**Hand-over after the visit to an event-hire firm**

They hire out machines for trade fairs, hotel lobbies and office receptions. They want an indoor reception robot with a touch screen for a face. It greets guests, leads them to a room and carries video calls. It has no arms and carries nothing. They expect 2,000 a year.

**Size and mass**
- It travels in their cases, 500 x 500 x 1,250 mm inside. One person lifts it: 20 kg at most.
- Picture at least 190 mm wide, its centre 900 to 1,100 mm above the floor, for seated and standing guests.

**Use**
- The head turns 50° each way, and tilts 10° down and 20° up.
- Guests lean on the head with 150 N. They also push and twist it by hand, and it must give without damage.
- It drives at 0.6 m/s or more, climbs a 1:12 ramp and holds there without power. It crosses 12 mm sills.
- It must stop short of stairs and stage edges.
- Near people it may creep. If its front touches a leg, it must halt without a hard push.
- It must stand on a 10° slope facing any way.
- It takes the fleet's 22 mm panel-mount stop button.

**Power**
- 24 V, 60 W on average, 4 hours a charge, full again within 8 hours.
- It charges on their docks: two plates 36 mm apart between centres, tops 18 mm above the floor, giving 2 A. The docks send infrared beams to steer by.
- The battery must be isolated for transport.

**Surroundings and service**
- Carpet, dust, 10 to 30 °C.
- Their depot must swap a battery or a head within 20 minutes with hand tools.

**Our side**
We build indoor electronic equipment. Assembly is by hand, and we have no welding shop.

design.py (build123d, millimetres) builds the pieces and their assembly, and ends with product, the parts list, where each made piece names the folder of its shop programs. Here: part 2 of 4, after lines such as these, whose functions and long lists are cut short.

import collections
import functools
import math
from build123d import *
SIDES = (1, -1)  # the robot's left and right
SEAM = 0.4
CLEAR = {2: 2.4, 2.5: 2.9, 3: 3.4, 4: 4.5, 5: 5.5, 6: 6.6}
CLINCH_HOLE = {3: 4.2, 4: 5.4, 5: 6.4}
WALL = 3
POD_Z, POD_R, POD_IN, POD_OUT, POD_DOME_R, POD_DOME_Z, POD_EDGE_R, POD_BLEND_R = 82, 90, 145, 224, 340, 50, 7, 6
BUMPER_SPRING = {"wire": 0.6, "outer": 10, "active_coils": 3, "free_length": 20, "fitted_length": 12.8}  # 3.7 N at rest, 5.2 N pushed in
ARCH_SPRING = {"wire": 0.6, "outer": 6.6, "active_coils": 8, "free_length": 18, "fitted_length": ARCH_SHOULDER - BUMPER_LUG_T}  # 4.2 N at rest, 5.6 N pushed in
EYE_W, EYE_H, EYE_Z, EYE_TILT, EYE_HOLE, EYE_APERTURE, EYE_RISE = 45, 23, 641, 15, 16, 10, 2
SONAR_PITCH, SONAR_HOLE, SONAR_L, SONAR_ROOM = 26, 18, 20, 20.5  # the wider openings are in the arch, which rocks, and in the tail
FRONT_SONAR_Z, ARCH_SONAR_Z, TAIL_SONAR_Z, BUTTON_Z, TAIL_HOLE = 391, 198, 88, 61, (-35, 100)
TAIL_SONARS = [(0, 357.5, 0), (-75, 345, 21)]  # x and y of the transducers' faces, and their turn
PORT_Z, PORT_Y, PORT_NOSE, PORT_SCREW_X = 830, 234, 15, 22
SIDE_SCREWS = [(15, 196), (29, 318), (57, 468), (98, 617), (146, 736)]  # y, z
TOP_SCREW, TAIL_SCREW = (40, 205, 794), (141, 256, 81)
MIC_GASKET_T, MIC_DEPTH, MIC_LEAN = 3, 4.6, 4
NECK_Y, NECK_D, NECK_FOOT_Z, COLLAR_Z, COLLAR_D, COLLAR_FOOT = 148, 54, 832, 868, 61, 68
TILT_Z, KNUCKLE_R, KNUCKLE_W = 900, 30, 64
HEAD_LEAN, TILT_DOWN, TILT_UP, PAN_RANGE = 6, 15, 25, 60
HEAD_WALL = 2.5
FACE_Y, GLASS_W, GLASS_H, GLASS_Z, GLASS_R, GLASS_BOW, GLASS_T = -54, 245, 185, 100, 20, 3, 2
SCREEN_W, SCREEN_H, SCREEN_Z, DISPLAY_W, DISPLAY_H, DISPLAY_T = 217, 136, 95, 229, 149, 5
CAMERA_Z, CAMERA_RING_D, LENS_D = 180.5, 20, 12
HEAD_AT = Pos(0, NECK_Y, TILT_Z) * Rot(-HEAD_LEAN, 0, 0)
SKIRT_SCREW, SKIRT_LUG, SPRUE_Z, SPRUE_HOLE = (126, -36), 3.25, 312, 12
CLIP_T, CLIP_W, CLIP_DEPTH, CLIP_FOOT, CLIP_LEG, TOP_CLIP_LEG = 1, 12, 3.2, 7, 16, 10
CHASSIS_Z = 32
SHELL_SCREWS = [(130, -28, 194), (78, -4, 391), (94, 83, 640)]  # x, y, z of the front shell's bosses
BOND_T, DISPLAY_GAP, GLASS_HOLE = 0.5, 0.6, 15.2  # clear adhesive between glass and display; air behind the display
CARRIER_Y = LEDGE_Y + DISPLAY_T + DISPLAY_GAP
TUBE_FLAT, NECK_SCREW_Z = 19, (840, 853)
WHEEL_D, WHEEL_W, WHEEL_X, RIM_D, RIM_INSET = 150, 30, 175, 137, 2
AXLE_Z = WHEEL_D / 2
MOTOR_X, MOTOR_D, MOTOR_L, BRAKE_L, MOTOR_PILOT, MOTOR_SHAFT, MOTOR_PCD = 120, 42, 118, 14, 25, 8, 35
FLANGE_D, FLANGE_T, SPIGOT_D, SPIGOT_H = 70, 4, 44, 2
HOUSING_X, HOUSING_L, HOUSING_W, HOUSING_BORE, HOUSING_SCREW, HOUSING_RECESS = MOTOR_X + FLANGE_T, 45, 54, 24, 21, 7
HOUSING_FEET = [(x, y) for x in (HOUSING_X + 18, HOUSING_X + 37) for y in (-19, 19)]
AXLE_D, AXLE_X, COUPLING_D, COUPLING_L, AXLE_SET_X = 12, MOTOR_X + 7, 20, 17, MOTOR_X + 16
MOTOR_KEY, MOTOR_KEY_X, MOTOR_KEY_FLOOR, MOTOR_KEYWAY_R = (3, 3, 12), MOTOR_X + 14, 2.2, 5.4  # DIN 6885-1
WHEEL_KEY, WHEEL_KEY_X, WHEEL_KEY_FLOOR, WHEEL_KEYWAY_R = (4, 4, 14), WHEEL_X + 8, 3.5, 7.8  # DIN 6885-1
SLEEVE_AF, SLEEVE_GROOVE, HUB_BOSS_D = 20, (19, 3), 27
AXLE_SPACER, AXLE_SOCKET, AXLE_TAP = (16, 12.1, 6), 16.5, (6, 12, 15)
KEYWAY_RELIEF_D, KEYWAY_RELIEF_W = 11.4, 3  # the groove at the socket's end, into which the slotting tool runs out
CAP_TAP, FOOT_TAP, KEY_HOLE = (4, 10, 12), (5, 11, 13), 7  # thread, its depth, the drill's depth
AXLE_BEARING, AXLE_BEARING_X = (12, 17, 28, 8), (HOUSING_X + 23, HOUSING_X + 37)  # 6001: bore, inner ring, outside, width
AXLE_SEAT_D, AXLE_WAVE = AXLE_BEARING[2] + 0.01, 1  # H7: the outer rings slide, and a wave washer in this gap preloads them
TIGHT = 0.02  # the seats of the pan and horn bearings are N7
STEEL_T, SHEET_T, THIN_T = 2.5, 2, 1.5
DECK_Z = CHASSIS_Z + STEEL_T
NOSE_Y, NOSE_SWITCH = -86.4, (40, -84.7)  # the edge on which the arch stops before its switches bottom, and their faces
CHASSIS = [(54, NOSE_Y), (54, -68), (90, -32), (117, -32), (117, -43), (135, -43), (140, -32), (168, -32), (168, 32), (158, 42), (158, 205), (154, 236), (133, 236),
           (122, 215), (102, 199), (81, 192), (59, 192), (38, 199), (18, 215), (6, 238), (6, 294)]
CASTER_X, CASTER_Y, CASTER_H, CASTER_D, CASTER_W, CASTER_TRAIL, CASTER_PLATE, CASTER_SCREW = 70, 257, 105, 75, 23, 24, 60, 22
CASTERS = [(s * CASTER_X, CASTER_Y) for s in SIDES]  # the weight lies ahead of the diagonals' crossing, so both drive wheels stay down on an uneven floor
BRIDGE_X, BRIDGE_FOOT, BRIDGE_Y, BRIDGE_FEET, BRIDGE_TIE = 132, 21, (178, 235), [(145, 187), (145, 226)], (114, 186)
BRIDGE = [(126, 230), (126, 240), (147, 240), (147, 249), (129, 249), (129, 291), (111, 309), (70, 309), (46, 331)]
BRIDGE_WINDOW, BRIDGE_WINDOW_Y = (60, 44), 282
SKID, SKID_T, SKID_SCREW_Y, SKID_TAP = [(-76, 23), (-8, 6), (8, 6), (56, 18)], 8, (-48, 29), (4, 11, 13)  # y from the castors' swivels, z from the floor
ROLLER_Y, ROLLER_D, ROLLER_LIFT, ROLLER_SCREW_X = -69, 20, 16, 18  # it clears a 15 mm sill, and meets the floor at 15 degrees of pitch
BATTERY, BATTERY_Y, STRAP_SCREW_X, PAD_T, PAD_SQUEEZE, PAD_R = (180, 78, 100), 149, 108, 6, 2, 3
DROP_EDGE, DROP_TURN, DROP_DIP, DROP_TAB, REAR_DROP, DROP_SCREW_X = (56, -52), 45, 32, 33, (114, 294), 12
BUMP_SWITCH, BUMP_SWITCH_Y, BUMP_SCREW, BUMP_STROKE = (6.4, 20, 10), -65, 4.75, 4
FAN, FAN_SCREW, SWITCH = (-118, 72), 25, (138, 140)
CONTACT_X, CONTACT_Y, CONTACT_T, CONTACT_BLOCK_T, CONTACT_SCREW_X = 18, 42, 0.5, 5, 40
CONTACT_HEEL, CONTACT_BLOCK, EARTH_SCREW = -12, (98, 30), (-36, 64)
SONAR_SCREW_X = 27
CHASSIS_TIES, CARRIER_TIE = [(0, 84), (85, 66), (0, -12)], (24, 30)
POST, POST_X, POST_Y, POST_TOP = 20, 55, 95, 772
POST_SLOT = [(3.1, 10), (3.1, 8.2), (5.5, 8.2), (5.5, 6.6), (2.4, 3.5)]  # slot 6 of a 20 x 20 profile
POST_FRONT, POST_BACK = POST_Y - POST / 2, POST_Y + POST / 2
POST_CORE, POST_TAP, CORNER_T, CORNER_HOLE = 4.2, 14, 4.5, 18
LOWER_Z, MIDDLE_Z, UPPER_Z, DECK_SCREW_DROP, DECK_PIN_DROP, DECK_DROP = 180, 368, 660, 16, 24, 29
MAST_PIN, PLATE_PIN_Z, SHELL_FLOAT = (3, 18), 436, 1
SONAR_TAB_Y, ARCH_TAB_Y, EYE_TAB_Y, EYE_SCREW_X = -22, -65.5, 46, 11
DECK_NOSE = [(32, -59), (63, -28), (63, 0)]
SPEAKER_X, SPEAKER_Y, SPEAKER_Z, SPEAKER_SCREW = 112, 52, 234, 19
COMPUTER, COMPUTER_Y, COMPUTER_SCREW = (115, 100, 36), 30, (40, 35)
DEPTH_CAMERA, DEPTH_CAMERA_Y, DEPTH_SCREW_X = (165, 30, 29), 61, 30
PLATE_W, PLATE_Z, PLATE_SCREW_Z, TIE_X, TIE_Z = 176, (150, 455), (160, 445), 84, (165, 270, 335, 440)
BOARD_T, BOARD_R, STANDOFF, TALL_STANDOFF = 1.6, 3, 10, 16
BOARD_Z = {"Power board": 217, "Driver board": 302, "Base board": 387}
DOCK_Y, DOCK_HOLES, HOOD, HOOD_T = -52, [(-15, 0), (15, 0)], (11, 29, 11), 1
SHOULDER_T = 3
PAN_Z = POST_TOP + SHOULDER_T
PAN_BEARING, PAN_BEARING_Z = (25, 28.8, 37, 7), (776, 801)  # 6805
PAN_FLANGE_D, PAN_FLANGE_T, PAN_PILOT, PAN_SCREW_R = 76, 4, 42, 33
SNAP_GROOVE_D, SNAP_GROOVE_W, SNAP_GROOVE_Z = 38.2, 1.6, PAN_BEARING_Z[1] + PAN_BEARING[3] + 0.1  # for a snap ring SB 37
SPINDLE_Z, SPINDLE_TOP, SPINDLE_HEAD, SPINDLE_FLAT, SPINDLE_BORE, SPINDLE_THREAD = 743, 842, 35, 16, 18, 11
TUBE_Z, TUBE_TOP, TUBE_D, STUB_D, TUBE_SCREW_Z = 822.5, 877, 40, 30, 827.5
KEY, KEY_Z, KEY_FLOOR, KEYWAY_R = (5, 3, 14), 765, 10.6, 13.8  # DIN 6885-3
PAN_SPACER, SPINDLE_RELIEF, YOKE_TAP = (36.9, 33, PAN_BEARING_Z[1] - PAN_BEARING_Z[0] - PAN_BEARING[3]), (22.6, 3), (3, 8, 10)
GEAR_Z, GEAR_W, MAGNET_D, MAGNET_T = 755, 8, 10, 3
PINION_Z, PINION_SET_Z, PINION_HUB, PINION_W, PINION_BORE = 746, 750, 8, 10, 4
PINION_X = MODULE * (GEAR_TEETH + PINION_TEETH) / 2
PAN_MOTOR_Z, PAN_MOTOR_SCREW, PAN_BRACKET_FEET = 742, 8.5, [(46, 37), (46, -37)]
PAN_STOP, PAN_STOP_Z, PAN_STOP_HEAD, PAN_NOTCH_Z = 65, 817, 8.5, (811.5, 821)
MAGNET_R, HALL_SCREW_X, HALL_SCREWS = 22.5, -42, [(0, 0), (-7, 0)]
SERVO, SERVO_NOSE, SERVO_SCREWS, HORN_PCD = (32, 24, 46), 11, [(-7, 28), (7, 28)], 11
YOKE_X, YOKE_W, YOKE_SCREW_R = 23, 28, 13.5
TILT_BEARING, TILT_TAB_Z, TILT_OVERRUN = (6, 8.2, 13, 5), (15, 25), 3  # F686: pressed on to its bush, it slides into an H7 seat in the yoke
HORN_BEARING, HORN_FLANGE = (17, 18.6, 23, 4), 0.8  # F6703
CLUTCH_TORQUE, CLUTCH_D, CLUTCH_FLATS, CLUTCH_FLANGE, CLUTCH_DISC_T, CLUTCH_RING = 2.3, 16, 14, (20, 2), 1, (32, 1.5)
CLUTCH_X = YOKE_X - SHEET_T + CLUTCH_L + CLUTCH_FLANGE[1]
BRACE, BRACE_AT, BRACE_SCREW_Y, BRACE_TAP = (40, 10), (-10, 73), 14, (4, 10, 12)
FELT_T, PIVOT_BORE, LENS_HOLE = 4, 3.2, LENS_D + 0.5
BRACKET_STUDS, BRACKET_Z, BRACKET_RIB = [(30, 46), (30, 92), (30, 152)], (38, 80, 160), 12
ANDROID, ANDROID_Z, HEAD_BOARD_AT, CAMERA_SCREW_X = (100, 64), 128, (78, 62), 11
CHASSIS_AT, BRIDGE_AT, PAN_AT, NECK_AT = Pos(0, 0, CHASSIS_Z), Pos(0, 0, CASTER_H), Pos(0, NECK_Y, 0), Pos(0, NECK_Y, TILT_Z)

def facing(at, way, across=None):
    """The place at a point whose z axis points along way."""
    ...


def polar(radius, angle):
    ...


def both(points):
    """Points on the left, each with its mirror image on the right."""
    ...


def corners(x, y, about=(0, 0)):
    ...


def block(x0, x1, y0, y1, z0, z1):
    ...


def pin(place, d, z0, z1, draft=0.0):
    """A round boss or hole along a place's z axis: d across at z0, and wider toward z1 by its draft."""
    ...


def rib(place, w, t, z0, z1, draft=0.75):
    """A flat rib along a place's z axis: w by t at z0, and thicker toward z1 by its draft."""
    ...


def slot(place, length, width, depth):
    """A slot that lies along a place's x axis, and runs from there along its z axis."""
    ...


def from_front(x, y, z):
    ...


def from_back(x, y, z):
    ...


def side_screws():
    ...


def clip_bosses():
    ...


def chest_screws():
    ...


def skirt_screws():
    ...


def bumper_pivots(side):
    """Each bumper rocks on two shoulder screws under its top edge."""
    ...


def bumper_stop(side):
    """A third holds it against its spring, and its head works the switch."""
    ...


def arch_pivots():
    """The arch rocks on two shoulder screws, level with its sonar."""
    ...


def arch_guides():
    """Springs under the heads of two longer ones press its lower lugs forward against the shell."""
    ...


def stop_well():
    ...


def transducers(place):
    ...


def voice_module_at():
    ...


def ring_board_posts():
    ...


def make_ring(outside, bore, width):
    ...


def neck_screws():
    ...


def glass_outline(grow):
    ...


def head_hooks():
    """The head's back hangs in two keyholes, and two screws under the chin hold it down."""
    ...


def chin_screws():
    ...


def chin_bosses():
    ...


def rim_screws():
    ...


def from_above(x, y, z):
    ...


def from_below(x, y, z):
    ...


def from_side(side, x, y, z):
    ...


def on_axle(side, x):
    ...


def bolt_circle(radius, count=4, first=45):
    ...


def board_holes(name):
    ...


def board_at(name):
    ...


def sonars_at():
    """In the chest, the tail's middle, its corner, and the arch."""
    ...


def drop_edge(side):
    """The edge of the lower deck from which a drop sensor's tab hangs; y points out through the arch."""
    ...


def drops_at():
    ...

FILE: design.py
def bump_screws():
    return [(BUMP_SWITCH_Y + BUMP_SWITCH[2] - 3, POD_Z + s * BUMP_SCREW) for s in SIDES]


def nose_screws():
    return both([(NOSE_SWITCH[0] + s * BUMP_SCREW, NOSE_SWITCH[1] + BUMP_SWITCH[2] - 3) for s in SIDES])


def mast_pins():
    """The spring pins that set the height of each deck and of the board plate."""
    decks = [from_back(s * POST_X, POST_FRONT - 2 * SHEET_T, z - DECK_PIN_DROP) for z in (LOWER_Z, MIDDLE_Z, UPPER_Z) for s in SIDES]
    return decks + [from_front(s * POST_X, POST_BACK + 2 * SHEET_T, PLATE_PIN_Z) for s in SIDES]


@functools.cache
def seats():
    """The places of the bought units that take a plug or a tie."""
    return {
        "Drive motor": [on_axle(s, MOTOR_X) for s in SIDES], "Pan motor": [Pos(PINION_X, NECK_Y, PAN_MOTOR_Z)], "Tilt servo": [HEAD_AT],
        "Battery": [Pos(0, BATTERY_Y, DECK_Z + THIN_T)], "Computer": [Pos(0, COMPUTER_Y, LOWER_Z + SHEET_T)], "Head computer": [board_at("Head computer")],
        "Sonar": sonars_at(), "Drop sensor": drops_at(), "Presence sensor": [from_front(0, EYE_TAB_Y, EYE_Z)],
        "Home sensor": [Pos(HALL_SCREW_X, NECK_Y, POST_TOP)], "Depth camera": [Pos(0, DEPTH_CAMERA_Y, UPPER_Z + SHEET_T)],
        "Speaker": [from_side(s, SPEAKER_X, SPEAKER_Y, SPEAKER_Z) for s in SIDES], "Voice module": [voice_module_at()],
        "Tie mount": [*spread(BRIDGE_AT, both([BRIDGE_TIE]), STEEL_T), HEAD_AT * from_back(CARRIER_TIE[0], CARRIER_Y + THIN_T, CARRIER_TIE[1]) * Rot(0, 0, 90)],
        "Bump switch": [from_front(s * (HOUSING_X + HOUSING_L - BUMP_SWITCH[0] / 2), BUMP_SWITCH_Y, POD_Z) for s in SIDES]
        + [facing((x, y, DECK_Z + BUMP_SWITCH[0] / 2), (0, -1, 0), (0, 0, -1)) for x, y in both([NOSE_SWITCH])],
        "Power button": [sonars_at()[1] * Pos(0, BUTTON_Z - TAIL_SONAR_Z, STEEL_T)],
        "Stop switch": [stop_well() * Pos(0, 0, 1)], "Service port": [from_back(0, PORT_Y, PORT_Z) * Rot(0, 0, 180)],
        "Display": [HEAD_AT * from_front(0, CARRIER_Y - DISPLAY_GAP, SCREEN_Z)], "Head camera": [HEAD_AT * from_front(0, CARRIER_Y + THIN_T, CAMERA_Z)]}


def lifted(places, by):
    return [p * Pos(0, 0, by) for p in places]


def spread(place, spots, z=0.0):
    return [place * Pos(x, y, z) for x, y in spots]


Fixing = collections.namedtuple("Fixing", "screw places nut grip host", defaults=(None, 0, None))
FLIP = Rot(180, 0, 0)
HANDS, BUMPERS = ("left", "right"), ("Left bumper-1", "Right bumper-1")
CLIPS = [*(f"Seam clip-{k + 1}" for k in range(2 * len(SIDE_SCREWS) - 2)), "Top clip-1", "Top clip-2"]
CHIN_CLIPS = [f"Seam clip-{len(CLIPS) - 1 + k}" for k in range(2)]


@functools.cache
def fixings():
    under = lambda spots, z=CHASSIS_Z: [from_below(x, y, z) for x, y in spots]
    over = lambda spots, z: [from_above(x, y, z) for x, y in spots]
    posts = lambda z, t: [from_front(s * POST_X, POST_FRONT - t, z) for s in SIDES]
    lip = POST_SLOT[0][1] - POST_SLOT[1][1]
    table = {
        "housings": ("Screw M5x12", under(both(HOUSING_FEET))),
        "caster": ("Screw M5x8", under([p for at in CASTERS for p in corners(CASTER_SCREW, CASTER_SCREW, at)], CASTER_H - 2), "Press nut M5", 2 + STEEL_T, "Caster bridge-1"),
        "bridge": ("Screw M5x8", under(both(BRIDGE_FEET)), "Press nut M5", 2 * STEEL_T, "Caster bridge-1"),
        "skid": ("Cap screw M4x12", over([(0, CASTER_Y + y) for y in SKID_SCREW_Y], DECK_Z)),
        "nose switches": ("Screw M2x8", under(nose_screws())),
        "roller": ("Screw M4x8", under(both([(ROLLER_SCREW_X, ROLLER_Y)]), CHASSIS_Z - 2), "Press nut M4", 2 + STEEL_T, "Chassis-1"),
        "battery": ("Screw M4x8", over(corners(STRAP_SCREW_X, 11, (0, BATTERY_Y)), DECK_Z + 2 * THIN_T), "Press nut M4", 2 * THIN_T + STEEL_T, "Chassis-1"),
        "fan": ("Screw M4x20", over(corners(FAN_SCREW, FAN_SCREW, FAN), DECK_Z + 15), "Press nut M4", 15 + STEEL_T, "Chassis-1"),
        "contact block": ("Screw M4x10", under(both([(CONTACT_SCREW_X, CONTACT_Y)]), CHASSIS_Z - CONTACT_BLOCK_T), "Press nut M4", CONTACT_BLOCK_T + STEEL_T, "Chassis-1"),
        "contacts": ("Screw M4x16", under(both([(CONTACT_X, CONTACT_Y)]), CHASSIS_Z - CONTACT_BLOCK_T - CONTACT_T), "Nut M4", CONTACT_BLOCK_T + CONTACT_T),
        "contact heels": ("Screw M3x12", under(both([(CONTACT_X, CONTACT_Y + CONTACT_HEEL)]), CHASSIS_Z - CONTACT_BLOCK_T - CONTACT_T), "Lock nut M3", CONTACT_BLOCK_T + CONTACT_T),
        "earth": ("Screw M4x8", over([EARTH_SCREW], DECK_Z + 0.8), "Press nut M4", 0.8 + STEEL_T, "Chassis-1"),  # over a ring terminal
        **{f"{where} drops": ("Screw M3x8", [p for at in sensors for p in spread(at * FLIP, both([(DROP_SCREW_X, 0)]), t)])
           for where, sensors, t in (("front", drops_at()[:2], SHEET_T), ("rear", drops_at()[2:], STEEL_T))},
        "tail sonars": ("Screw M3x8", [p for at in sonars_at()[1:3] for p in spread(at, both([(SONAR_SCREW_X, 0)]), STEEL_T)]),
        "front sonar": ("Screw M3x8", spread(sonars_at()[0], both([(SONAR_SCREW_X, 0)]), SHEET_T)),
        "arch sonar": ("Screw M3x8", spread(sonars_at()[3], both([(SONAR_SCREW_X, 0)]), SHEET_T)),
        "mast foot": ("Screw M5x12", under(both([(POST_X, POST_Y)]))),
        "mast top": ("Screw M5x12", over(both([(POST_X, POST_Y)]), PAN_Z)),
        "corner foot": ("Screw M5x10", over(both([(POST_X, POST_FRONT - CORNER_HOLE)]), DECK_Z + CORNER_T), "Press nut M5", CORNER_T + STEEL_T, "Chassis-1"),
        "corner post": ("Screw M5x10", posts(DECK_Z + CORNER_HOLE, CORNER_T), "Slot nut M5", CORNER_T + lip),
        **{f"{deck} deck": ("Screw M5x8", posts(z - DECK_SCREW_DROP, SHEET_T), "Slot nut M5", SHEET_T + lip) for deck, z in (("lower", LOWER_Z), ("middle", MIDDLE_Z), ("upper", UPPER_Z))},
        **{f"plate {k}": ("Screw M5x8", [from_back(s * POST_X, POST_BACK + SHEET_T, z) for s in SIDES], "Slot nut M5", SHEET_T + lip) for k, z in enumerate(PLATE_SCREW_Z, 1)},
        **{name: ("Screw M3x6", spread(board_at(name), board_holes(name), BOARD_T), "Standoff M3x10", BOARD_T + STANDOFF, host)
           for name, host in [*((n, "Board plate-1") for n in BOARD_Z), ("Head board", "Display carrier-1")]},
        "Dock board": ("Screw M3x8", spread(board_at("Dock board"), DOCK_HOLES, BOARD_T + HOOD_T), "Standoff M3x10", BOARD_T + HOOD_T + STANDOFF, "Lower deck-1"),
        "Head computer": ("Screw M3x6", spread(board_at("Head computer"), board_holes("Head computer"), BOARD_T), "Standoff M3x16", BOARD_T + TALL_STANDOFF, "Display carrier-1"),
        "computer": ("Screw M3x6", under(corners(*COMPUTER_SCREW, (0, COMPUTER_Y)), LOWER_Z)),
        "depth camera": ("Screw M3x6", under(both([(DEPTH_SCREW_X, DEPTH_CAMERA_Y)]), UPPER_Z)),
        "presence sensor": ("Screw M3x6", [from_back(s * EYE_SCREW_X, EYE_TAB_Y + SHEET_T, EYE_Z) for s in SIDES]),
        # pan unit
        "pan housing": ("Screw M3x10", spread(PAN_AT, bolt_circle(PAN_SCREW_R), PAN_Z + PAN_FLANGE_T), "Press nut M3", PAN_FLANGE_T + SHOULDER_T, "Shoulder plate-1"),
        "pan motor": ("Screw M3x6", spread(PAN_AT, [(PINION_X, s * PAN_MOTOR_SCREW) for s in SIDES], PAN_MOTOR_Z + SHEET_T)),
        "pan bracket": ("Screw M3x8", [PAN_AT * p for p in under(PAN_BRACKET_FEET, POST_TOP - SHEET_T)], "Press nut M3", SHOULDER_T + SHEET_T, "Shoulder plate-1"),
        "home sensor": ("Screw M3x8", spread(PAN_AT * Pos(HALL_SCREW_X, 0), HALL_SCREWS, PAN_Z)),
        "pinion": ("Set screw M3x6", [from_side(1, PINION_X + 7.5, NECK_Y, PINION_SET_Z)]),
        "magnet": ("Countersunk screw M3x10", spread(PAN_AT, [(-MAGNET_R, 0)], GEAR_Z + GEAR_W + MAGNET_T)),
        "pan stop": ("Cap screw M5x8", [from_front(0, NECK_Y - SPINDLE_FLAT - 1, PAN_STOP_Z)]),
        # neck and head
        "neck tube": ("Screw M4x10", [from_back(0, NECK_Y + TUBE_FLAT, TUBE_SCREW_Z)]),
        "yoke": ("Screw M3x8", spread(PAN_AT, bolt_circle(YOKE_SCREW_R), TUBE_TOP + SHEET_T)),
        "horn": ("Screw M3x12", spread(NECK_AT * from_side(1, CLUTCH_X, 0, 0), bolt_circle(HORN_PCD / 2))),
        "pivot": ("Screw M3x16", [HEAD_AT * from_side(-1, YOKE_X + 2.5, 0, 0)]),
        "chin clips": ("Screw M3x6", lifted([HEAD_AT * p for p in chin_bosses()], CLIP_T), "Insert M3x4", CLIP_T, "Head back-1"),
        **{clip: ("Countersunk screw M3x8", [HEAD_AT * p], "Press nut M3", CLIP_DEPTH + CLIP_T, clip) for clip, p in zip(CHIN_CLIPS, chin_screws())},
        "studs": ("Lock nut M3", [HEAD_AT * from_back(x, CARRIER_Y + THIN_T + SHEET_T, z) for x, z in both(BRACKET_STUDS)], "Stud M3x10", THIN_T + SHEET_T, "Display carrier-1"),
        "head camera": ("Screw M2x5", [HEAD_AT * from_front(s * CAMERA_SCREW_X, CARRIER_Y, CAMERA_Z) for s in SIDES]),
        "rim": ("Screw M3x6", lifted([HEAD_AT * p for p in rim_screws()], THIN_T), "Insert M3x4", THIN_T, "Head rim-1"),
        "hooks": ("Shoulder screw M3", [HEAD_AT * p for p in head_hooks()], "Insert M3x4", 0, "Head back-1"),
        # shells
        "chest": ("Screw M4x10", lifted([p * FLIP for p in chest_screws()], WALL + SEAM), "Insert M4x6", WALL + 2 * SEAM, "Chest panel-1"),
        "ring board": ("Screw M3x6", lifted([p * FLIP for p in ring_board_posts()], BOARD_T), "Insert M3x4", BOARD_T, "Chest panel-1"),
        "arch pivots": ("Shoulder screw M3", arch_pivots(), "Insert M3x4", 0, "Front shell-1"),
        "arch guides": ("Arch screw M3", arch_guides(), "Insert M3x4", 0, "Front shell-1"),
        "front shell": ("Screw M3x6", lifted([from_back(*p) for p in both(SHELL_SCREWS)], SHEET_T), "Insert M3x4", SHEET_T, "Front shell-1"),
        "skirt": ("Screw M3x8", skirt_screws(), "Press nut M3", SKIRT_LUG + STEEL_T, "Chassis-1"),
        "clips": ("Screw M3x6", lifted(clip_bosses(), CLIP_T), "Insert M3x4", CLIP_T, "Front shell-1"),
        **{clip: ("Countersunk screw M3x8", [p], "Press nut M3", CLIP_DEPTH + CLIP_T, clip) for clip, p in zip(CLIPS, side_screws())},
        "back top": ("Screw M3x8", lifted([from_back(*p) for p in both([TOP_SCREW])], WALL), "Press nut M3", WALL + SHOULDER_T, "Shoulder plate-1"),
        "tail": ("Screw M3x8", lifted([from_back(*p) for p in both([TAIL_SCREW])], WALL), "Press nut M3", WALL + STEEL_T, "Caster bridge-1"),
        "port": ("Screw M3x8", [from_front(s * PORT_SCREW_X, PORT_Y - 3, PORT_Z) for s in SIDES], "Insert M3x4", 3, "Rear shell-1")}
    square = corners(HOUSING_SCREW, HOUSING_SCREW)
    for k, s in enumerate(SIDES, 1):
        table |= {
            f"motor {k}": ("Cap screw M4x12", spread(on_axle(s, HOUSING_X + SPIGOT_H), bolt_circle(MOTOR_PCD / 2))),
            f"flange {k}": ("Cap screw M4x12", spread(on_axle(s, MOTOR_X) * FLIP, square)),
            f"cap {k}": ("Screw M4x10", spread(on_axle(s, HOUSING_X + HOUSING_L + SHEET_T), square)),
            f"coupling {k}": ("Set screw M5x5", [from_above(s * AXLE_SET_X, 0, AXLE_Z + MOTOR_KEY_FLOOR + MOTOR_KEY[1] + 5)]),
            f"bump switch {k}": ("Screw M2x5", [from_side(s, HOUSING_X + HOUSING_L + SHEET_T, y, z) for y, z in bump_screws()]),
            f"wheel {k}": ("Screw M6x12", [on_axle(s, WHEEL_X + WHEEL_W + 1.6)]),
            f"speaker {k}": ("Screw M3x6", spread(from_side(s, SPEAKER_X - SHEET_T, SPEAKER_Y, SPEAKER_Z) * FLIP, both([(SPEAKER_SCREW, 0)]))),
            f"servo {k}": ("Screw M2.5x6", [HEAD_AT * from_side(s, SERVO[0] / 2 + SHEET_T, y, z) for y, z in SERVO_SCREWS]),
            f"brace {k}": ("Screw M4x10", [HEAD_AT * from_side(s, SERVO[0] / 2 + SHEET_T, BRACE_AT[0] + j * BRACE_SCREW_Y, BRACE_AT[1]) for j in SIDES]),
            f"neck cover {k}": ("Screw M3x6", lifted([NECK_AT * Rot(0, 0, 90 - 90 * s) * p for p in neck_screws()], HEAD_WALL)),
            f"bumper {k}": ("Shoulder screw M3", bumper_pivots(s), "Insert M3x4", 0, BUMPERS[k - 1]),
            f"bumper stop {k}": ("Bumper screw M3", [bumper_stop(s)], "Insert M3x4", 0, BUMPERS[k - 1])}
    return {key: Fixing(*row) for key, row in table.items()}


@functools.cache
def hardware(piece):
    """The fixing and the place of every copy of a screw or nut."""
    found = []
    for key, f in fixings().items():
        if f.screw == piece:
            found += [(key, p) for p in f.places]
        if f.nut == piece:
            found += [(key, p * FLIP if "nut" in piece.lower() else p) for p in lifted(f.places, -f.grip)]
    return found


def places(piece):
    return [p for _, p in hardware(piece)]


def screw_holes(at, clear=(), host=None):
    """In the piece that stands at this place: clearance holes for the fixings named, and seats for all that is pressed into it."""
    size = lambda f: float(f.screw.rpartition("M")[2].partition("x")[0])
    tools = [pin(at.inverse() * p, CLEAR[size(f)], 0.1, -4) for f in map(fixings().get, clear) for p in f.places]
    tools += [pin(at.inverse() * p, size(f) if "Stud" in f.nut else CLINCH_HOLE[size(f)], 3.1 - f.grip, -0.1 - f.grip) for f in fixings().values() if host and f.host == host for p in f.places]
    add(tools, mode=Mode.SUBTRACT)


# ======== Sheet metal

def folded(plane, line, t, start, end, radius=None):
    """A folded strip from start to end along the plane's normal. The metal lies to the left of line, and is bent at one thickness inside."""
    radius, near = radius or t, [Vector(p) for p in line]
    left = [Vector(0, 0, 1).cross(b - a).normalized() for a, b in zip(near, near[1:])]
    far = [p + (m + n) * (t / (1 + m.dot(n))) for p, m, n in zip(near, [left[0], *left], [*left, left[-1]])]
    with BuildSketch() as section:
        Polygon(*near, *far[::-1], align=None)
        for p, q, m, n in zip(near[1:], far[1:], left, left[1:]):
            for corner, r in zip((q, p) if m.cross(n).Z > 0 else (p, q), (radius, radius + t)):
                fillet(section.vertices().sort_by_distance(corner)[0], r)
    return Solid.extrude(plane.offset(start) * section.face(), plane.z_dir * (end - start))


def mirrored(half):
    return half + [(-x, y) for x, y in half[::-1]]


def round_corners(sheet, t, radius=1.5):
    """Rounds the corners of the cut outline."""
    flats = collections.Counter(e for f in sheet.faces().filter_by(GeomType.PLANE) for e in f.edges() if e.geom_type == GeomType.LINE and abs(e.length - t) < 1e-4)
    fillet([e for e, count in flats.items() if count == 2], radius)


def make_chassis():
    """Its tail is cut away for the castors to swivel; the tongue between them carries the skid."""
    with BuildPart() as chassis:
        with BuildSketch():
            Polygon(*mirrored(CHASSIS), align=None)
            with Locations((0, CONTACT_Y + CONTACT_HEEL / 2)):
                Rectangle(58, 32, mode=Mode.SUBTRACT)
        extrude(amount=STEEL_T)
        round_corners(chassis, STEEL_T)
        with BuildSketch():
            with Locations((0, ROLLER_Y)):
                RectangleRounded(15, ROLLER_D, 1.5)
            with Locations(*((x + s * 4.5, y) for x, y in CHASSIS_TIES for s in SIDES)):
                SlotOverall(9, 4, rotation=90)  # for cable ties
            with Locations(SWITCH):
                Rectangle(19.2, 12.9)
            for k in range(-3, 4):
                with Locations((FAN[0], FAN[1] + 8 * k)):
                    SlotOverall(54 - 3 * k * k, 5)
        extrude(amount=STEEL_T, mode=Mode.SUBTRACT)
        screw_holes(CHASSIS_AT, ["housings", "bridge", "skid", "nose switches", "mast foot"], "Chassis-1")
    return chassis.part


def hat(inside, height, foot, t):
    """The underside of a hat section."""
    return mirrored([(-foot, 0), (-inside, 0), (-inside, height)]), t

def make_caster_bridge():
    """It spans both castors, and carries all that must line up with the tail of the rear shell."""
    rise, down, bay = CASTER_H - DECK_Z, BRIDGE_AT.inverse(), BATTERY[0] / 2 + 5
    tab = lambda y, foot, x0, x1, root=20: folded(Plane.YZ, [(y - root, 0), (y - STEEL_T, 0), (y - STEEL_T, foot - CASTER_H)], STEEL_T, x0, x1)
    with BuildPart() as bridge:
        add(Pos(0, BRIDGE_Y[1], -rise) * folded(Plane.XZ, *hat(BRIDGE_X, rise, BRIDGE_X + BRIDGE_FOOT, STEEL_T), 0, BRIDGE_Y[1] - BRIDGE_Y[0]))
        with BuildSketch():
            Polygon(*mirrored(BRIDGE), align=None)
        extrude(amount=STEEL_T)
        add(block(-bay, bay, 0, CASTER_Y - CASTER_PLATE / 2, 0, STEEL_T), mode=Mode.SUBTRACT)  # the battery comes out through this bay
        # tabs for the tail's screws, the sonars and the power button
        add([tab(y, z - 8, x - 6, x + 6, 10) for x, y, z in both([TAIL_SCREW])])
        add([Pos(x, y) * Rot(0, 0, turn) * tab(STEEL_T - SONAR_L, TAIL_SONAR_Z - 14, -SONAR_SCREW_X - 4.5, SONAR_SCREW_X + 4.5) for x, y, turn in TAIL_SONARS])
        add(down * sonars_at()[1] * block(-14, 14, BUTTON_Z - TAIL_SONAR_Z - 12, 0, 0, STEEL_T))
        round_corners(bridge, STEEL_T)
        with BuildSketch():
            with Locations((0, BRIDGE_WINDOW_Y)):
                RectangleRounded(*BRIDGE_WINDOW, 8)  # for the leads, and a finger on their plugs
        extrude(amount=STEEL_T, mode=Mode.SUBTRACT)
        add([pin(down * p, SONAR_HOLE, -1, 4) for at in sonars_at()[1:3] for p in transducers(at)], mode=Mode.SUBTRACT)
        add([*(slot(down * p, 14, 7, -4) for p in drops_at()[2:]), pin(down * seats()["Power button"][0], 12.2, 1, -4)], mode=Mode.SUBTRACT)
        screw_holes(BRIDGE_AT, ["rear drops", "tail sonars"], "Caster bridge-1")
    return bridge.part


def skid_holes():
    return [from_back(y, CHASSIS_Z, SKID_T / 2) for y in SKID_SCREW_Y]


def make_sill_skid():
    with BuildPart() as skid:
        with BuildSketch():
            Polygon((SKID[0][0], CHASSIS_Z), *SKID, (SKID[-1][0], CHASSIS_Z), align=None)
            fillet(vertices().group_by(Axis.Y)[0], 30)
            fillet(vertices().group_by(Axis.X)[0] + vertices().group_by(Axis.X)[-1], 3)
        extrude(amount=SKID_T)
        add([tapped_hole(p, *SKID_TAP) for p in skid_holes()], mode=Mode.SUBTRACT)
    return skid.part


def make_battery_tray():
    y = BATTERY[1] / 2 + 2 * THIN_T
    with BuildPart() as tray:
        add(folded(Plane.YZ, [(-y, 20), (-y, 0), (y, 0), (y, 20)], THIN_T, -80, 80))
        add(block(-STRAP_SCREW_X - 8, STRAP_SCREW_X + 8, -20, 20, 0, THIN_T))
        round_corners(tray, THIN_T)
        screw_holes(Pos(0, BATTERY_Y, DECK_Z), ["battery"])
    return tray.part


def make_battery_strap():
    with BuildPart() as strap:
        add(folded(Plane.XZ, *hat(BATTERY[0] / 2 + 0.5, BATTERY[2] + PAD_T - PAD_SQUEEZE, STRAP_SCREW_X + 8, THIN_T), -20, 20))
        round_corners(strap, THIN_T)
        screw_holes(Pos(0, BATTERY_Y, DECK_Z + THIN_T), ["battery"])
    return strap.part


def make_battery_pad():
    with BuildPart() as pad:
        with BuildSketch():
            RectangleRounded(160, 36, PAD_R)
        extrude(amount=PAD_T)
    return pad.part


def contact_block_holes():
    return [(x, y, CLEAR[d]) for x, y, d in both([(CONTACT_X, 0, 4), (CONTACT_X, CONTACT_HEEL, 3), (CONTACT_SCREW_X, 0, 4)])]


def make_contact_block():
    with BuildPart() as carrier:
        with BuildSketch():
            with Locations((0, CONTACT_HEEL / 2)):
                Rectangle(*CONTACT_BLOCK)
            for x, y, d in contact_block_holes():
                with Locations((x, y)):
                    Circle(d / 2, mode=Mode.SUBTRACT)
        extrude(amount=CONTACT_BLOCK_T)
    return carrier.part


def make_charge_contact():
    with BuildPart() as contact:
        add(folded(Plane.YZ, [(CONTACT_HEEL - 6, 0), (12, 0), (26, -10), (44, -10), (51, -5)], CONTACT_T, -7, 7, 1.5))
        round_corners(contact, CONTACT_T)
        Hole(CLEAR[4] / 2)
        with Locations((0, CONTACT_HEEL)):
            Hole(CLEAR[3] / 2)
    return contact.part


def post_outline():
    face = [(-9.5, 10), *((-x, y) for x, y in POST_SLOT), *POST_SLOT[::-1], (9.5, 10)]
    return [tuple(Vector(p).rotate(Axis.Z, -90 * k))[:2] for k in range(4) for p in face][::-1]


def post_pin_holes():
    return [from_front(0, -POST / 2, p.position.Z - DECK_Z) for p in mast_pins()[::2]]


def make_mast_post():
    length = POST_TOP - DECK_Z
    with BuildPart() as post:
        with BuildSketch():
            Polygon(*post_outline(), align=None)
            Circle(POST_CORE / 2, mode=Mode.SUBTRACT)
        extrude(amount=length)
        add([pin(Pos(), 5, 0, POST_TAP), pin(Pos(), 5, length, length - POST_TAP)], mode=Mode.SUBTRACT)
        add([pin(p, MAST_PIN[0], 0, -POST) for p in post_pin_holes()], mode=Mode.SUBTRACT)
    return post.part


def deck_strip(front, half):
    """A deck from its front edge back to the flange that hangs on the posts."""
    return folded(Plane.YZ, [(front, 0), (POST_FRONT - SHEET_T, 0), (POST_FRONT - SHEET_T, -DECK_DROP)], SHEET_T, -half, half)


def front_flange(y, top, x0, x1):
    return folded(Plane.YZ, [(y, top), (y, 0), (y + 30, 0)], SHEET_T, x0, x1)


def pin_holes(at):
    add([pin(at.inverse() * p, MAST_PIN[0] + 0.2, 0, 5) for p in mast_pins()], mode=Mode.SUBTRACT)


def deck_holes(z):
    """Holes for the mast's pins, and upright slots in which the front shell's screws take up its shrinkage."""
    pin_holes(Pos(0, 0, z))
    add([slot(Pos(0, 0, -z) * p * Rot(0, 0, 90), CLEAR[3] + 2 * SHELL_FLOAT, CLEAR[3], -SHEET_T) for p in fixings()["front shell"].places], mode=Mode.SUBTRACT)


def make_lower_deck():
    (x, y, z), down, half = SHELL_SCREWS[0], Pos(0, 0, -LOWER_Z), 17
    tab = folded(Plane.YZ, [polar(DROP_TAB + 7, 270 - DROP_DIP), (0, 0), (-14, 0)], SHEET_T, -half, half)
    with BuildPart() as deck:
        with BuildSketch():
            Polygon(*mirrored(DECK_NOSE), align=None)
        extrude(amount=SHEET_T)
        add([deck_strip(y + 10, 85), block(-x - 9, x + 9, y + 7, y + 32, 0, SHEET_T), front_flange(ARCH_TAB_Y, ARCH_SONAR_Z - LOWER_Z + 13, -32, 32)])
        add([piece for s in SIDES for piece in (front_flange(y, z - LOWER_Z + 8, s * x - 9, s * x + 9), drop_edge(s) * tab)])
        add(folded(Plane.XZ, mirrored([(-SPEAKER_X, SPEAKER_Z - LOWER_Z + 12), (-SPEAKER_X, 0)]), SHEET_T, -SPEAKER_Y - 25, -SPEAKER_Y + 25))
        round_corners(deck, SHEET_T)
        with BuildSketch():
            with Locations((0, COMPUTER_Y)):
                RectangleRounded(60, 70, 8)  # the computer's air inlet
        extrude(amount=SHEET_T, mode=Mode.SUBTRACT)
        add([*(pin(down * p, SONAR_HOLE, -1, 4) for p in transducers(sonars_at()[3])), *(slot(down * p, 14, 7, -4) for p in drops_at()[:2])], mode=Mode.SUBTRACT)
        screw_holes(Pos(0, 0, LOWER_Z), ["lower deck", "computer", "speaker 1", "speaker 2", "arch sonar", "front drops"], "Lower deck-1")
        deck_holes(LOWER_Z)
    return deck.part


def make_dock_hood():
    """It narrows the middle receiver's view to 14 degrees each way, and parts the left one's from the right one's."""
    width, length, height = HOOD
    with BuildPart() as hood:
        add(folded(Plane.XZ, *hat(width / 2, height, DOCK_HOLES[1][0] + 5, HOOD_T), -5, length - 5))
        add(block(-length, length, -5, -length, 0, 3.5), mode=Mode.SUBTRACT)
        round_corners(hood, HOOD_T, 0.8)
        with Locations(*DOCK_HOLES):
            Hole(CLEAR[3] / 2)
    return hood.part


def make_middle_deck():
    x, y, z = SHELL_SCREWS[1]
    with BuildPart() as deck:
        add([deck_strip(y + 10, 66), block(-x - 9, x + 9, y + 7, y + 30, 0, SHEET_T), front_flange(SONAR_TAB_Y, FRONT_SONAR_Z - MIDDLE_Z + 14, -34, 34)])
        add([front_flange(y, z - MIDDLE_Z + 8, s * x - 9, s * x + 9) for s in SIDES])
        round_corners(deck, SHEET_T)
        with BuildSketch():
            with Locations((0, 48)):
                RectangleRounded(90, 44, 8)
        extrude(amount=SHEET_T, mode=Mode.SUBTRACT)
        add([pin(Pos(0, 0, -MIDDLE_Z) * p, SONAR_HOLE, -1, 4) for p in transducers(sonars_at()[0])], mode=Mode.SUBTRACT)
        screw_holes(Pos(0, 0, MIDDLE_Z), ["middle deck", "front sonar"])
        deck_holes(MIDDLE_Z)
    return deck.part


def make_upper_deck():
    x, y, z = SHELL_SCREWS[2]
    with BuildPart() as deck:
        add([deck_strip(EYE_TAB_Y + 7, 70), block(-x - 7, x + 7, y, y + SHEET_T, -DECK_DROP, z - UPPER_Z + 8)])
        add(folded(Plane.YZ, [(EYE_TAB_Y + SHEET_T, EYE_Z - UPPER_Z - 7), (EYE_TAB_Y + SHEET_T, 0), (EYE_TAB_Y + 20, 0)], SHEET_T, -18, 18))
        round_corners(deck, SHEET_T)
        add([pin(from_front(s * EYE_SCREW_X, POST_FRONT, EYE_Z - UPPER_Z), KEY_HOLE, 0, SHEET_T) for s in SIDES], mode=Mode.SUBTRACT)  # for the key
        screw_holes(Pos(0, 0, UPPER_Z), ["upper deck", "depth camera", "presence sensor"])
        deck_holes(UPPER_Z)
    return deck.part


def make_board_plate():
    height = PLATE_Z[1] - PLATE_Z[0]
    with BuildPart() as plate:
        with BuildSketch():
            RectangleRounded(PLATE_W, height, 6, align=(Align.CENTER, Align.MIN))
            with Locations(*both([(TIE_X - 6, z - PLATE_Z[0]) for z in TIE_Z])):
                SlotOverall(10, 4, rotation=90, mode=Mode.SUBTRACT)  # for cable ties
            with Locations(*((0, z - PLATE_Z[0]) for z in BOARD_Z.values())):
                RectangleRounded(64, 44, 8, mode=Mode.SUBTRACT)
            with Locations(*both([(SHELL_SCREWS[1][0], SHELL_SCREWS[1][2] - PLATE_Z[0])])):
                Circle(5, mode=Mode.SUBTRACT)  # the driver and the front shell's screws pass here
        extrude(amount=SHEET_T)
        screw_holes(from_back(0, POST_BACK, PLATE_Z[0]), ["plate 1", "plate 2"], "Board plate-1")
        pin_holes(from_back(0, POST_BACK, PLATE_Z[0]))
    return plate.part


def make_shoulder_plate():
    x, y, z = TOP_SCREW
    front, back = POST_FRONT - NECK_Y, y - NECK_Y
    with BuildPart() as plate:
        with BuildSketch():
            Polygon(*mirrored([(42, front + 19), (42, front), (68, front), (68, back - 11)]), align=None)
        extrude(amount=SHOULDER_T)
        add(folded(Plane.YZ, [(0, 0), (back, 0), (back, z - POST_TOP + 9)], SHOULDER_T, -x - 9, x + 9))
        round_corners(plate, SHOULDER_T)
        Hole(PAN_PILOT / 2 + 0.15)
        screw_holes(PAN_AT * Pos(0, 0, POST_TOP), ["mast top", "home sensor"], "Shoulder plate-1")
    return plate.part


def make_pan_motor_bracket():
    drop = POST_TOP - SHEET_T - PAN_MOTOR_Z
    with BuildPart() as bracket:
        add(folded(Plane.YZ, mirrored([(-42.5, drop), (-25, drop), (-25, 0)]), SHEET_T, -12, 16))
        round_corners(bracket, SHEET_T)
        Hole(3.6)
        with BuildSketch(Plane.XY.offset(drop)):
            with Locations(*((x - PINION_X, y) for x, y in PAN_BRACKET_FEET)):
                SlotCenterToCenter(1.6, CLEAR[3])  # to set the gears' mesh
        extrude(amount=SHEET_T, mode=Mode.SUBTRACT)
        screw_holes(PAN_AT * Pos(PINION_X, 0, PAN_MOTOR_Z), ["pan motor"])
    return bracket.part


def make_yoke():
    """Each cheek ends in a wedge, on whose edges the tabs of the head's brackets stop."""
    foot, half = TUBE_TOP - TILT_Z, YOKE_W / 2
    back, forward = (math.radians(angle + TILT_OVERRUN) / 2 for angle in (TILT_UP, TILT_DOWN))
    with BuildPart() as yoke:
        add(folded(Plane.XZ, mirrored([(-YOKE_X, 0), (-YOKE_X, foot)]), SHEET_T, -half, half))
        with BuildSketch(Plane.YZ.offset(-YOKE_X), Plane.YZ.offset(YOKE_X - SHEET_T)):
            Polygon((-half, 0), (half, 0), (half, half * math.tan(forward)), polar(half / math.sin(back + forward), 90 - math.degrees(back - forward)),
                    (-half, half * math.tan(back)), align=None)
            fillet(vertices().sort_by(Axis.Y)[2:], 4)
        extrude(amount=SHEET_T)
        Hole(SPINDLE_BORE / 2 + 1)
        add([pin(from_side(s, YOKE_X, 0, 0), d, 1, -3) for s, d in zip(SIDES, (CLUTCH_D, TILT_BEARING[2]))], mode=Mode.SUBTRACT)
        screw_holes(NECK_AT, ["yoke"])
    return yoke.part


def make_clutch_disc():
    """Clamped between horn and hub, it rubs on the inside of the yoke's cheek."""
    with BuildPart() as disc:
        with BuildSketch():
            Circle(YOKE_W / 2)
            with Locations(*bolt_circle(HORN_PCD / 2)):
                Circle(PIVOT_BORE / 2, mode=Mode.SUBTRACT)
        extrude(amount=CLUTCH_DISC_T)
    return disc.part


def make_clutch_ring():
    """Keyed to the hub's flats, it rubs on the outside."""
    with BuildPart() as ring:
        with BuildSketch():
            Circle(CLUTCH_RING[0] / 2)
        extrude(amount=CLUTCH_RING[1])
        with BuildSketch():
            Circle(CLUTCH_D / 2 + 0.1)
            Rectangle(CLUTCH_FLATS + 0.2, 2 * CLUTCH_D, mode=Mode.INTERSECT)
        extrude(amount=CLUTCH_RING[1], mode=Mode.SUBTRACT)
    return ring.part


def head_bracket(side):
    """Each runs on a bearing of its own, and goes on up the carrier's back as a rib."""
    x, y, back, tab = SERVO[0] / 2, SERVO[1] / 2 - 1, CARRIER_Y + THIN_T, YOKE_W / 2 + SHEET_T
    (low, knee, top), eye = BRACKET_Z, from_side(side, x, 0, 0)
    with BuildPart() as tabs:
        add(folded(Plane.XY, [(side * u, v) for u, v in ((x + 11, tab), (x, tab), (x, -tab), (x + 11, -tab))][::side], SHEET_T, *TILT_TAB_Z))
        round_corners(tabs, SHEET_T)
    with BuildPart() as bracket:
        add(folded(Plane.XY, [(side * x, y), (side * x, back), (side * 37, back)][::side], SHEET_T, low, top))
        with BuildSketch(Plane.YZ):
            Polygon((y, knee), (y, top), (back + BRACKET_RIB, top), (back + BRACKET_RIB, knee + 12), align=None)
        extrude(amount=2 * x, both=True, mode=Mode.SUBTRACT)
        add([block(side * x, side * (x + SHEET_T), -y, y, 0, low), pin(eye, HORN_BEARING[2] + 7 if side > 0 else 2 * y, 0, SHEET_T)])
        round_corners(bracket, SHEET_T, 3)
        add(tabs.part)
        add(pin(eye, HORN_BEARING[2] - TIGHT / 2 if side > 0 else CLEAR[3], 0, SHEET_T), mode=Mode.SUBTRACT)
        screw_holes(HEAD_AT, ["servo 1", "servo 2", "brace 1", "brace 2", "studs"])
    return bracket.part


def make_left_head_bracket():
    return head_bracket(1)


def make_right_head_bracket():
    return head_bracket(-1)


def make_display_carrier():
    with BuildPart() as carrier:
        with BuildSketch():
            Polygon(*mirrored([(38, 22), (38, 8), (58, 8), (58, 22), (112, 22), (112, 168), (58, 168), (58, 185), (20, 185), (20, 192)]), align=None)
            fillet(vertices(), 3)
            with Locations((80, 95)):
                RectangleRounded(44, 110, 8, mode=Mode.SUBTRACT)  # the display's cable comes through
            with Locations((0, ANDROID_Z), (-HEAD_BOARD_AT[0] - 2, ANDROID_Z)):
                RectangleRounded(44, 44, 8, mode=Mode.SUBTRACT)
            with Locations((0, CAMERA_Z)):
                Circle(LENS_HOLE / 2, mode=Mode.SUBTRACT)
        extrude(amount=THIN_T)
        screw_holes(HEAD_AT * from_back(0, CARRIER_Y, 0), ["head camera", "rim"], "Display carrier-1")
    return carrier.part


def make_bearing_cap():
    """Its arm carries the bumper's switch."""
    with BuildPart() as cap:
        with BuildSketch():
            Rectangle(HOUSING_W, HOUSING_W)
            with Locations((0, POD_Z - AXLE_Z)):
                Rectangle(-BUMP_SWITCH_Y, BUMP_SWITCH[1], align=(Align.MAX, Align.CENTER))
            fillet(vertices(), 4)
            Circle(HOUSING_BORE / 2, mode=Mode.SUBTRACT)
            with Locations(*corners(HOUSING_SCREW, HOUSING_SCREW)):
                Circle(CLEAR[4] / 2, mode=Mode.SUBTRACT)
            with Locations(*((y, z - AXLE_Z) for y, z in bump_screws())):
                Circle(CLEAR[2] / 2, mode=Mode.SUBTRACT)
        extrude(amount=SHEET_T)
    return cap.part


def make_seam_clip(leg=CLIP_LEG):
    """An angle that is screwed to both shells across a seam. Its foot is slotted: it is set along the seam in a jig, to the pitch at which the other shell is drilled."""
    with BuildPart() as clip:
        add(folded(Plane.XZ, [(CLIP_T - leg, CLIP_T - CLIP_FOOT - CLIP_W / 2), (CLIP_T - leg, 0), (CLIP_W / 2, 0)], CLIP_T, -CLIP_W / 2, CLIP_W / 2))
        round_corners(clip, CLIP_T)
        Hole(CLINCH_HOLE[3] / 2)
        add(slot(from_side(-1, leg, 0, CLIP_T - CLIP_FOOT), CLEAR[3] + 2 * SHELL_FLOAT, CLEAR[3], -CLIP_T), mode=Mode.SUBTRACT)
    return clip.part


def make_top_clip():
    return make_seam_clip(TOP_CLIP_LEG)


def make_mic_gasket():
    return make_ring(11, 4, MIC_GASKET_T)  # foam tape, which seals by its bond on both faces


def make_display_gasket():
    """Black foam tape: it holds the glass on the rim's ledge, and dams the clear adhesive round the active area."""
    with BuildPart() as gasket:
        with BuildSketch():
            add(Face(glass_outline(0)))
            with Locations((0, SCREEN_Z - GLASS_Z)):
                RectangleRounded(SCREEN_W + 0.4, SCREEN_H + 0.4, 1, mode=Mode.SUBTRACT)
            with Locations((0, CAMERA_Z - GLASS_Z)):
                Circle(GLASS_HOLE / 2, mode=Mode.SUBTRACT)
        extrude(amount=BOND_T)
    return gasket.part


def coil(spring):
    return make_ring(spring["outer"], spring["outer"] - 2 * spring["wire"], spring["fitted_length"])


def make_bumper_spring():
    return coil(BUMPER_SPRING)


def make_arch_spring():
    return coil(ARCH_SPRING)


def make_friction_washer():
    return make_ring(22, 16, FELT_T)  # felt, squeezed to 3: it damps the servo's play; without power the head sinks on to its stop


# ======== Machined pieces and wheels

def turned(outline):
    """A section (radius, z) to revolve about z."""
    with BuildSketch(Plane.XZ) as section:
        Polygon(*outline, align=None)
    return section.sketch


def tapped_hole(place, d, depth, drilled):
    return pin(place, d, 0, -depth) + pin(place, {3: 2.5, 4: 3.3, 5: 4.2, 6: 5}[d], 0, -drilled)


def housing_outline():
    w, foot = HOUSING_W / 2, DECK_Z - AXLE_Z
    return mirrored([(10, foot + 12), (12, foot), (w - 1, foot), (w, foot + 1), (w, w - 2), (w - 2, w)])


def make_drive_housing():
    seat, outside = AXLE_BEARING_X[0] - AXLE_WAVE - HOUSING_X, AXLE_SEAT_D / 2
    with BuildPart() as housing:
        with BuildSketch():
            Polygon(*housing_outline(), align=None)
        extrude(amount=HOUSING_L)
        revolve(turned([(0, 0), (SPIGOT_D / 2 + 0.5, 0), (SPIGOT_D / 2, 0.5), (SPIGOT_D / 2, HOUSING_RECESS), (HOUSING_BORE / 2, HOUSING_RECESS), (HOUSING_BORE / 2, seat),
                        (outside, seat), (outside, HOUSING_L - 0.5), (outside + 0.5, HOUSING_L), (0, HOUSING_L)]), Axis.Z, mode=Mode.SUBTRACT)
        add([tapped_hole(p, *CAP_TAP) for x, y in corners(HOUSING_SCREW, HOUSING_SCREW) for p in (from_below(x, y, 0), from_above(x, y, HOUSING_L))], mode=Mode.SUBTRACT)
        add([tapped_hole(from_front(y, DECK_Z - AXLE_Z, x - HOUSING_X), *FOOT_TAP) for x, y in HOUSING_FEET], mode=Mode.SUBTRACT)
        add(pin(from_back(0, 0, AXLE_SET_X - HOUSING_X), KEY_HOLE, 0, HOUSING_W), mode=Mode.SUBTRACT)  # the key reaches the set screw here
    return housing.part


def flange_outline():
    top, spigot = FLANGE_T + SPIGOT_H, SPIGOT_D / 2 - 0.1  # the motor centres itself in the axle before the flange is screwed down
    return [(spigot - 0.4, top), (spigot, top - 0.4), (spigot, FLANGE_T), (FLANGE_D / 2 - 0.5, FLANGE_T), (FLANGE_D / 2, FLANGE_T - 0.5), (FLANGE_D / 2, 0)]


def bore_outline(d, top, bottom, lead=0.4):
    return [(d / 2 + lead, top), (d / 2, top - lead), (d / 2, bottom)]


def make_motor_flange():
    with BuildPart() as flange:
        revolve(turned(flange_outline() + bore_outline(MOTOR_PILOT, FLANGE_T + SPIGOT_H, 0)[::-1]), Axis.Z)
        with Locations(*bolt_circle(MOTOR_PCD / 2), *corners(HOUSING_SCREW, HOUSING_SCREW)):
            Hole(CLEAR[4] / 2)
    return flange.part


def axle_outline():
    end, seat, step = WHEEL_X + WHEEL_W - 0.5 - AXLE_X, AXLE_BEARING_X[0] - AXLE_X, HOUSING_X + HOUSING_L + 2 - AXLE_X
    r, slip = AXLE_D / 2 + 0.003, AXLE_D / 2 - 0.01  # k5 for the bearings, f6 for the wheel
    return [(slip - 0.5, end), (slip, end - 0.5), (slip, step), (r, step - 1), (r, seat), (8, seat), (8, seat - 1), (COUPLING_D / 2, COUPLING_L), (COUPLING_D / 2, 0)]


def keyseat(key, floor, z):
    return slot(from_back(0, floor, z) * Rot(0, 0, 90), key[2] + 0.2, key[0], key[1])


def keyway(key, radius, length):
    return block(-key[0] / 2, key[0] / 2, 0, radius, 0, length)


def make_axle():
    end = axle_outline()[0][1]
    with BuildPart() as axle:
        revolve(turned(axle_outline() + [(MOTOR_SHAFT / 2 + 0.4, 0), (MOTOR_SHAFT / 2, 0.7), (MOTOR_SHAFT / 2, AXLE_SOCKET), (0, AXLE_SOCKET), (0, end)]), Axis.Z)
        add([tapped_hole(Pos(0, 0, end), *AXLE_TAP), pin(Pos(), MOTOR_SHAFT - 0.2, 0, AXLE_SOCKET + 0.6), pin(from_back(0, 0, AXLE_SET_X - AXLE_X), 5, 0, COUPLING_D)], mode=Mode.SUBTRACT)
        add([keyseat(WHEEL_KEY, WHEEL_KEY_FLOOR, WHEEL_KEY_X - AXLE_X), keyway(MOTOR_KEY, MOTOR_KEYWAY_R, AXLE_SOCKET - 1)], mode=Mode.SUBTRACT)
        add(pin(Pos(), KEYWAY_RELIEF_D, AXLE_SOCKET - KEYWAY_RELIEF_W, AXLE_SOCKET), mode=Mode.SUBTRACT)
    return axle.part


def make_axle_spacer():
    return make_ring(*AXLE_SPACER)


def rim_outline():
    return [(RIM_D / 2 - 0.5, RIM_INSET), (RIM_D / 2, WHEEL_W / 2), (RIM_D / 2 - 0.5, WHEEL_W - RIM_INSET)]


def sleeve_blank():
    """Hexagon bar with a groove, by which the hub's nylon holds it."""
    with BuildPart(mode=Mode.PRIVATE) as blank:
        with BuildSketch():
            RegularPolygon(SLEEVE_AF / 2, 6, major_radius=False)
        extrude(amount=WHEEL_W)
        add(Pos(0, 0, (WHEEL_W - SLEEVE_GROOVE[1]) / 2) * make_ring(2 * SLEEVE_AF, *SLEEVE_GROOVE), mode=Mode.SUBTRACT)
    return blank.part


def make_hub_sleeve():
    """It takes the key and all of the end screw's clamp."""
    r = AXLE_D / 2
    with BuildPart() as sleeve:
        add(sleeve_blank())
        revolve(turned([(0, 0), (r + 0.4, 0), *bore_outline(AXLE_D, WHEEL_W, 0.4)[::-1], (0, WHEEL_W)]), Axis.Z, mode=Mode.SUBTRACT)
        add(keyway(WHEEL_KEY, WHEEL_KEYWAY_R, WHEEL_W), mode=Mode.SUBTRACT)
    return sleeve.part


def make_wheel_hub(sleeved=True):
    middle, inside, boss = WHEEL_W / 2, RIM_D / 2 - 3.5, HUB_BOSS_D / 2
    face = [(0, 2), (boss, 2), (boss + 0.3, middle - 1.75), (inside - 0.3, middle - 1.75), (inside, RIM_INSET)]
    with BuildPart() as hub:
        revolve(turned(face + rim_outline() + [(r, WHEEL_W - z) for r, z in face[::-1]]), Axis.Z)
        add([rib(Rot(0, 0, 45 * k + 22.5) * Pos(39.5, 0), 53, 1.8, z, middle) for k in range(8) for z in (3, WHEEL_W - 3)])
        if sleeved:
            add(sleeve_blank(), mode=Mode.SUBTRACT)
    return hub.part


def make_tyre():
    r = WHEEL_D / 2
    with BuildPart() as tyre:
        with BuildSketch(Plane.XZ) as section:
            with BuildLine():
                Polyline((r - 2, RIM_INSET), *rim_outline(), (r - 2, WHEEL_W - RIM_INSET))
                ThreePointArc((r - 2, WHEEL_W - RIM_INSET), (r, WHEEL_W / 2), (r - 2, RIM_INSET))
            make_face()
            fillet(section.vertices().group_by(Axis.X)[-1], 3)
        revolve(axis=Axis.Z)
    return tyre.part


def brace_holes():
    return [from_side(s, SERVO[0] / 2, j * BRACE_SCREW_Y, 0) for s in SIDES for j in SIDES]


def make_head_brace():
    with BuildPart() as brace:
        Box(SERVO[0], *BRACE)
        add([tapped_hole(p, *BRACE_TAP) for p in brace_holes()], mode=Mode.SUBTRACT)
    return brace.part


def pan_housing_outlines():
    """Outside and bore, from the top."""
    top, r = PAN_NOTCH_Z[1] - PAN_Z, PAN_FLANGE_D / 2
    outside = [(22, top), (22.5, top - 0.5), (22.5, PAN_FLANGE_T), (r - 0.5, PAN_FLANGE_T), (r, PAN_FLANGE_T - 0.5), (r, 0), (PAN_PILOT / 2, 0), (PAN_PILOT / 2, -2), (PAN_PILOT / 2 - 0.5, -2.5)]
    seat = bore_outline(PAN_BEARING[2] - TIGHT, PAN_NOTCH_Z[0] - 0.3 - PAN_Z, PAN_BEARING_Z[0] - PAN_Z)
    return outside, [(seat[0][0], top), *seat, (17, PAN_BEARING_Z[0] - PAN_Z), (17, -2.5)]


def beside_stop(side, along, aside):
    """A point by the stop screw's axis, with the neck turned to one end."""
    x, y, _ = Vector(along, aside).rotate(Axis.Z, PAN_STOP - 90)
    return side * x, y


def make_pan_housing():
    outside, bore = pan_housing_outlines()
    with BuildPart() as housing:
        revolve(turned(outside + bore[::-1]), Axis.Z)
        add(pin(Pos(0, 0, SNAP_GROOVE_Z - PAN_Z), SNAP_GROOVE_D, 0, SNAP_GROOVE_W), mode=Mode.SUBTRACT)
        with Locations(*bolt_circle(PAN_SCREW_R)):
            Hole(CLEAR[3] / 2)
        with BuildSketch(Plane.XY.offset(PAN_NOTCH_Z[0] - PAN_Z)):  # the notch in which the stop screw's head swings
            Polygon(*mirrored([beside_stop(-1, 12, PAN_STOP_HEAD / 2), beside_stop(-1, 30, PAN_STOP_HEAD / 2), (-30, -30)]), align=None)
        extrude(amount=12, mode=Mode.SUBTRACT)
    return housing.part


def make_pan_spacer():
    return make_ring(*PAN_SPACER)


def spindle_outline():
    """From the threaded end up, without the thread's relief."""
    r, seat, head = PAN_BEARING[0] / 2 - 0.007, PAN_BEARING_Z[1] + PAN_BEARING[3] - SPINDLE_Z, SPINDLE_HEAD / 2  # g6: it lifts out of its bearings
    return [(r - 1, 0), (r, 1), (r, seat), (14.25, seat), (14.25, seat + 1.5), (head, seat + 4.75), (head, TUBE_Z - SPINDLE_Z)]


def stub_outline():
    """The spindle's top, on to which the neck is plugged."""
    r, top, shoulder = STUB_D / 2 - 0.015, SPINDLE_TOP - SPINDLE_Z, TUBE_Z - SPINDLE_Z
    return [(r - 1, top), (r, top - 1), (r, shoulder), (SPINDLE_HEAD / 2, shoulder)]


def make_spindle():
    top, bore, stop = SPINDLE_TOP - SPINDLE_Z, SPINDLE_BORE / 2, PAN_STOP_Z - SPINDLE_Z
    with BuildPart() as spindle:
        revolve(turned(spindle_outline()[:-1] + stub_outline()[::-1] + [(bore + 0.8, top), (bore, top - 0.8), (bore, 0.8), (bore + 0.8, 0)]), Axis.Z)
        add(Pos(0, 0, SPINDLE_THREAD) * make_ring(30, *SPINDLE_RELIEF), mode=Mode.SUBTRACT)
        # the gear's keyseat, the stop screw's flat and thread, and the thread that holds the neck
        add([keyseat(KEY, KEY_FLOOR, KEY_Z - SPINDLE_Z), block(-12, 12, -SPINDLE_FLAT, -20, stop - 8, stop + 8)], mode=Mode.SUBTRACT)
        add([pin(from_front(0, 0, stop), 5, 0, 20), pin(from_back(0, 0, TUBE_SCREW_Z - SPINDLE_Z), 4, 0, 20)], mode=Mode.SUBTRACT)
    return spindle.part


def tube_socket():
    depth = SPINDLE_TOP - TUBE_Z + 0.5
    return [(STUB_D / 2 + 0.6, 0), (STUB_D / 2, 0.6), (STUB_D / 2, depth), (SPINDLE_BORE / 2 + 0.8, depth), (SPINDLE_BORE / 2, depth + 0.8)]


def make_neck_tube():
    top, bore = TUBE_TOP - TUBE_Z, SPINDLE_BORE / 2
    with BuildPart() as tube:
        revolve(turned(tube_socket() + [(bore, top - 0.8), (bore + 0.8, top), (TUBE_D / 2, top), (TUBE_D / 2, 0)]), Axis.Z)
        add([block(-12, 12, s * TUBE_FLAT, s * TUBE_D, 0, NECK_SCREW_Z[1] - TUBE_Z + 8) for s in SIDES], mode=Mode.SUBTRACT)
        add([pin(from_back(0, 0, TUBE_SCREW_Z - TUBE_Z), 4.1, 0, TUBE_D), *(pin(from_back(0, 0, z - TUBE_Z), 3, -TUBE_D, TUBE_D) for z in NECK_SCREW_Z)], mode=Mode.SUBTRACT)
        add([tapped_hole(Pos(x, y, top), *YOKE_TAP) for x, y in bolt_circle(YOKE_SCREW_R)], mode=Mode.SUBTRACT)
    return tube.part
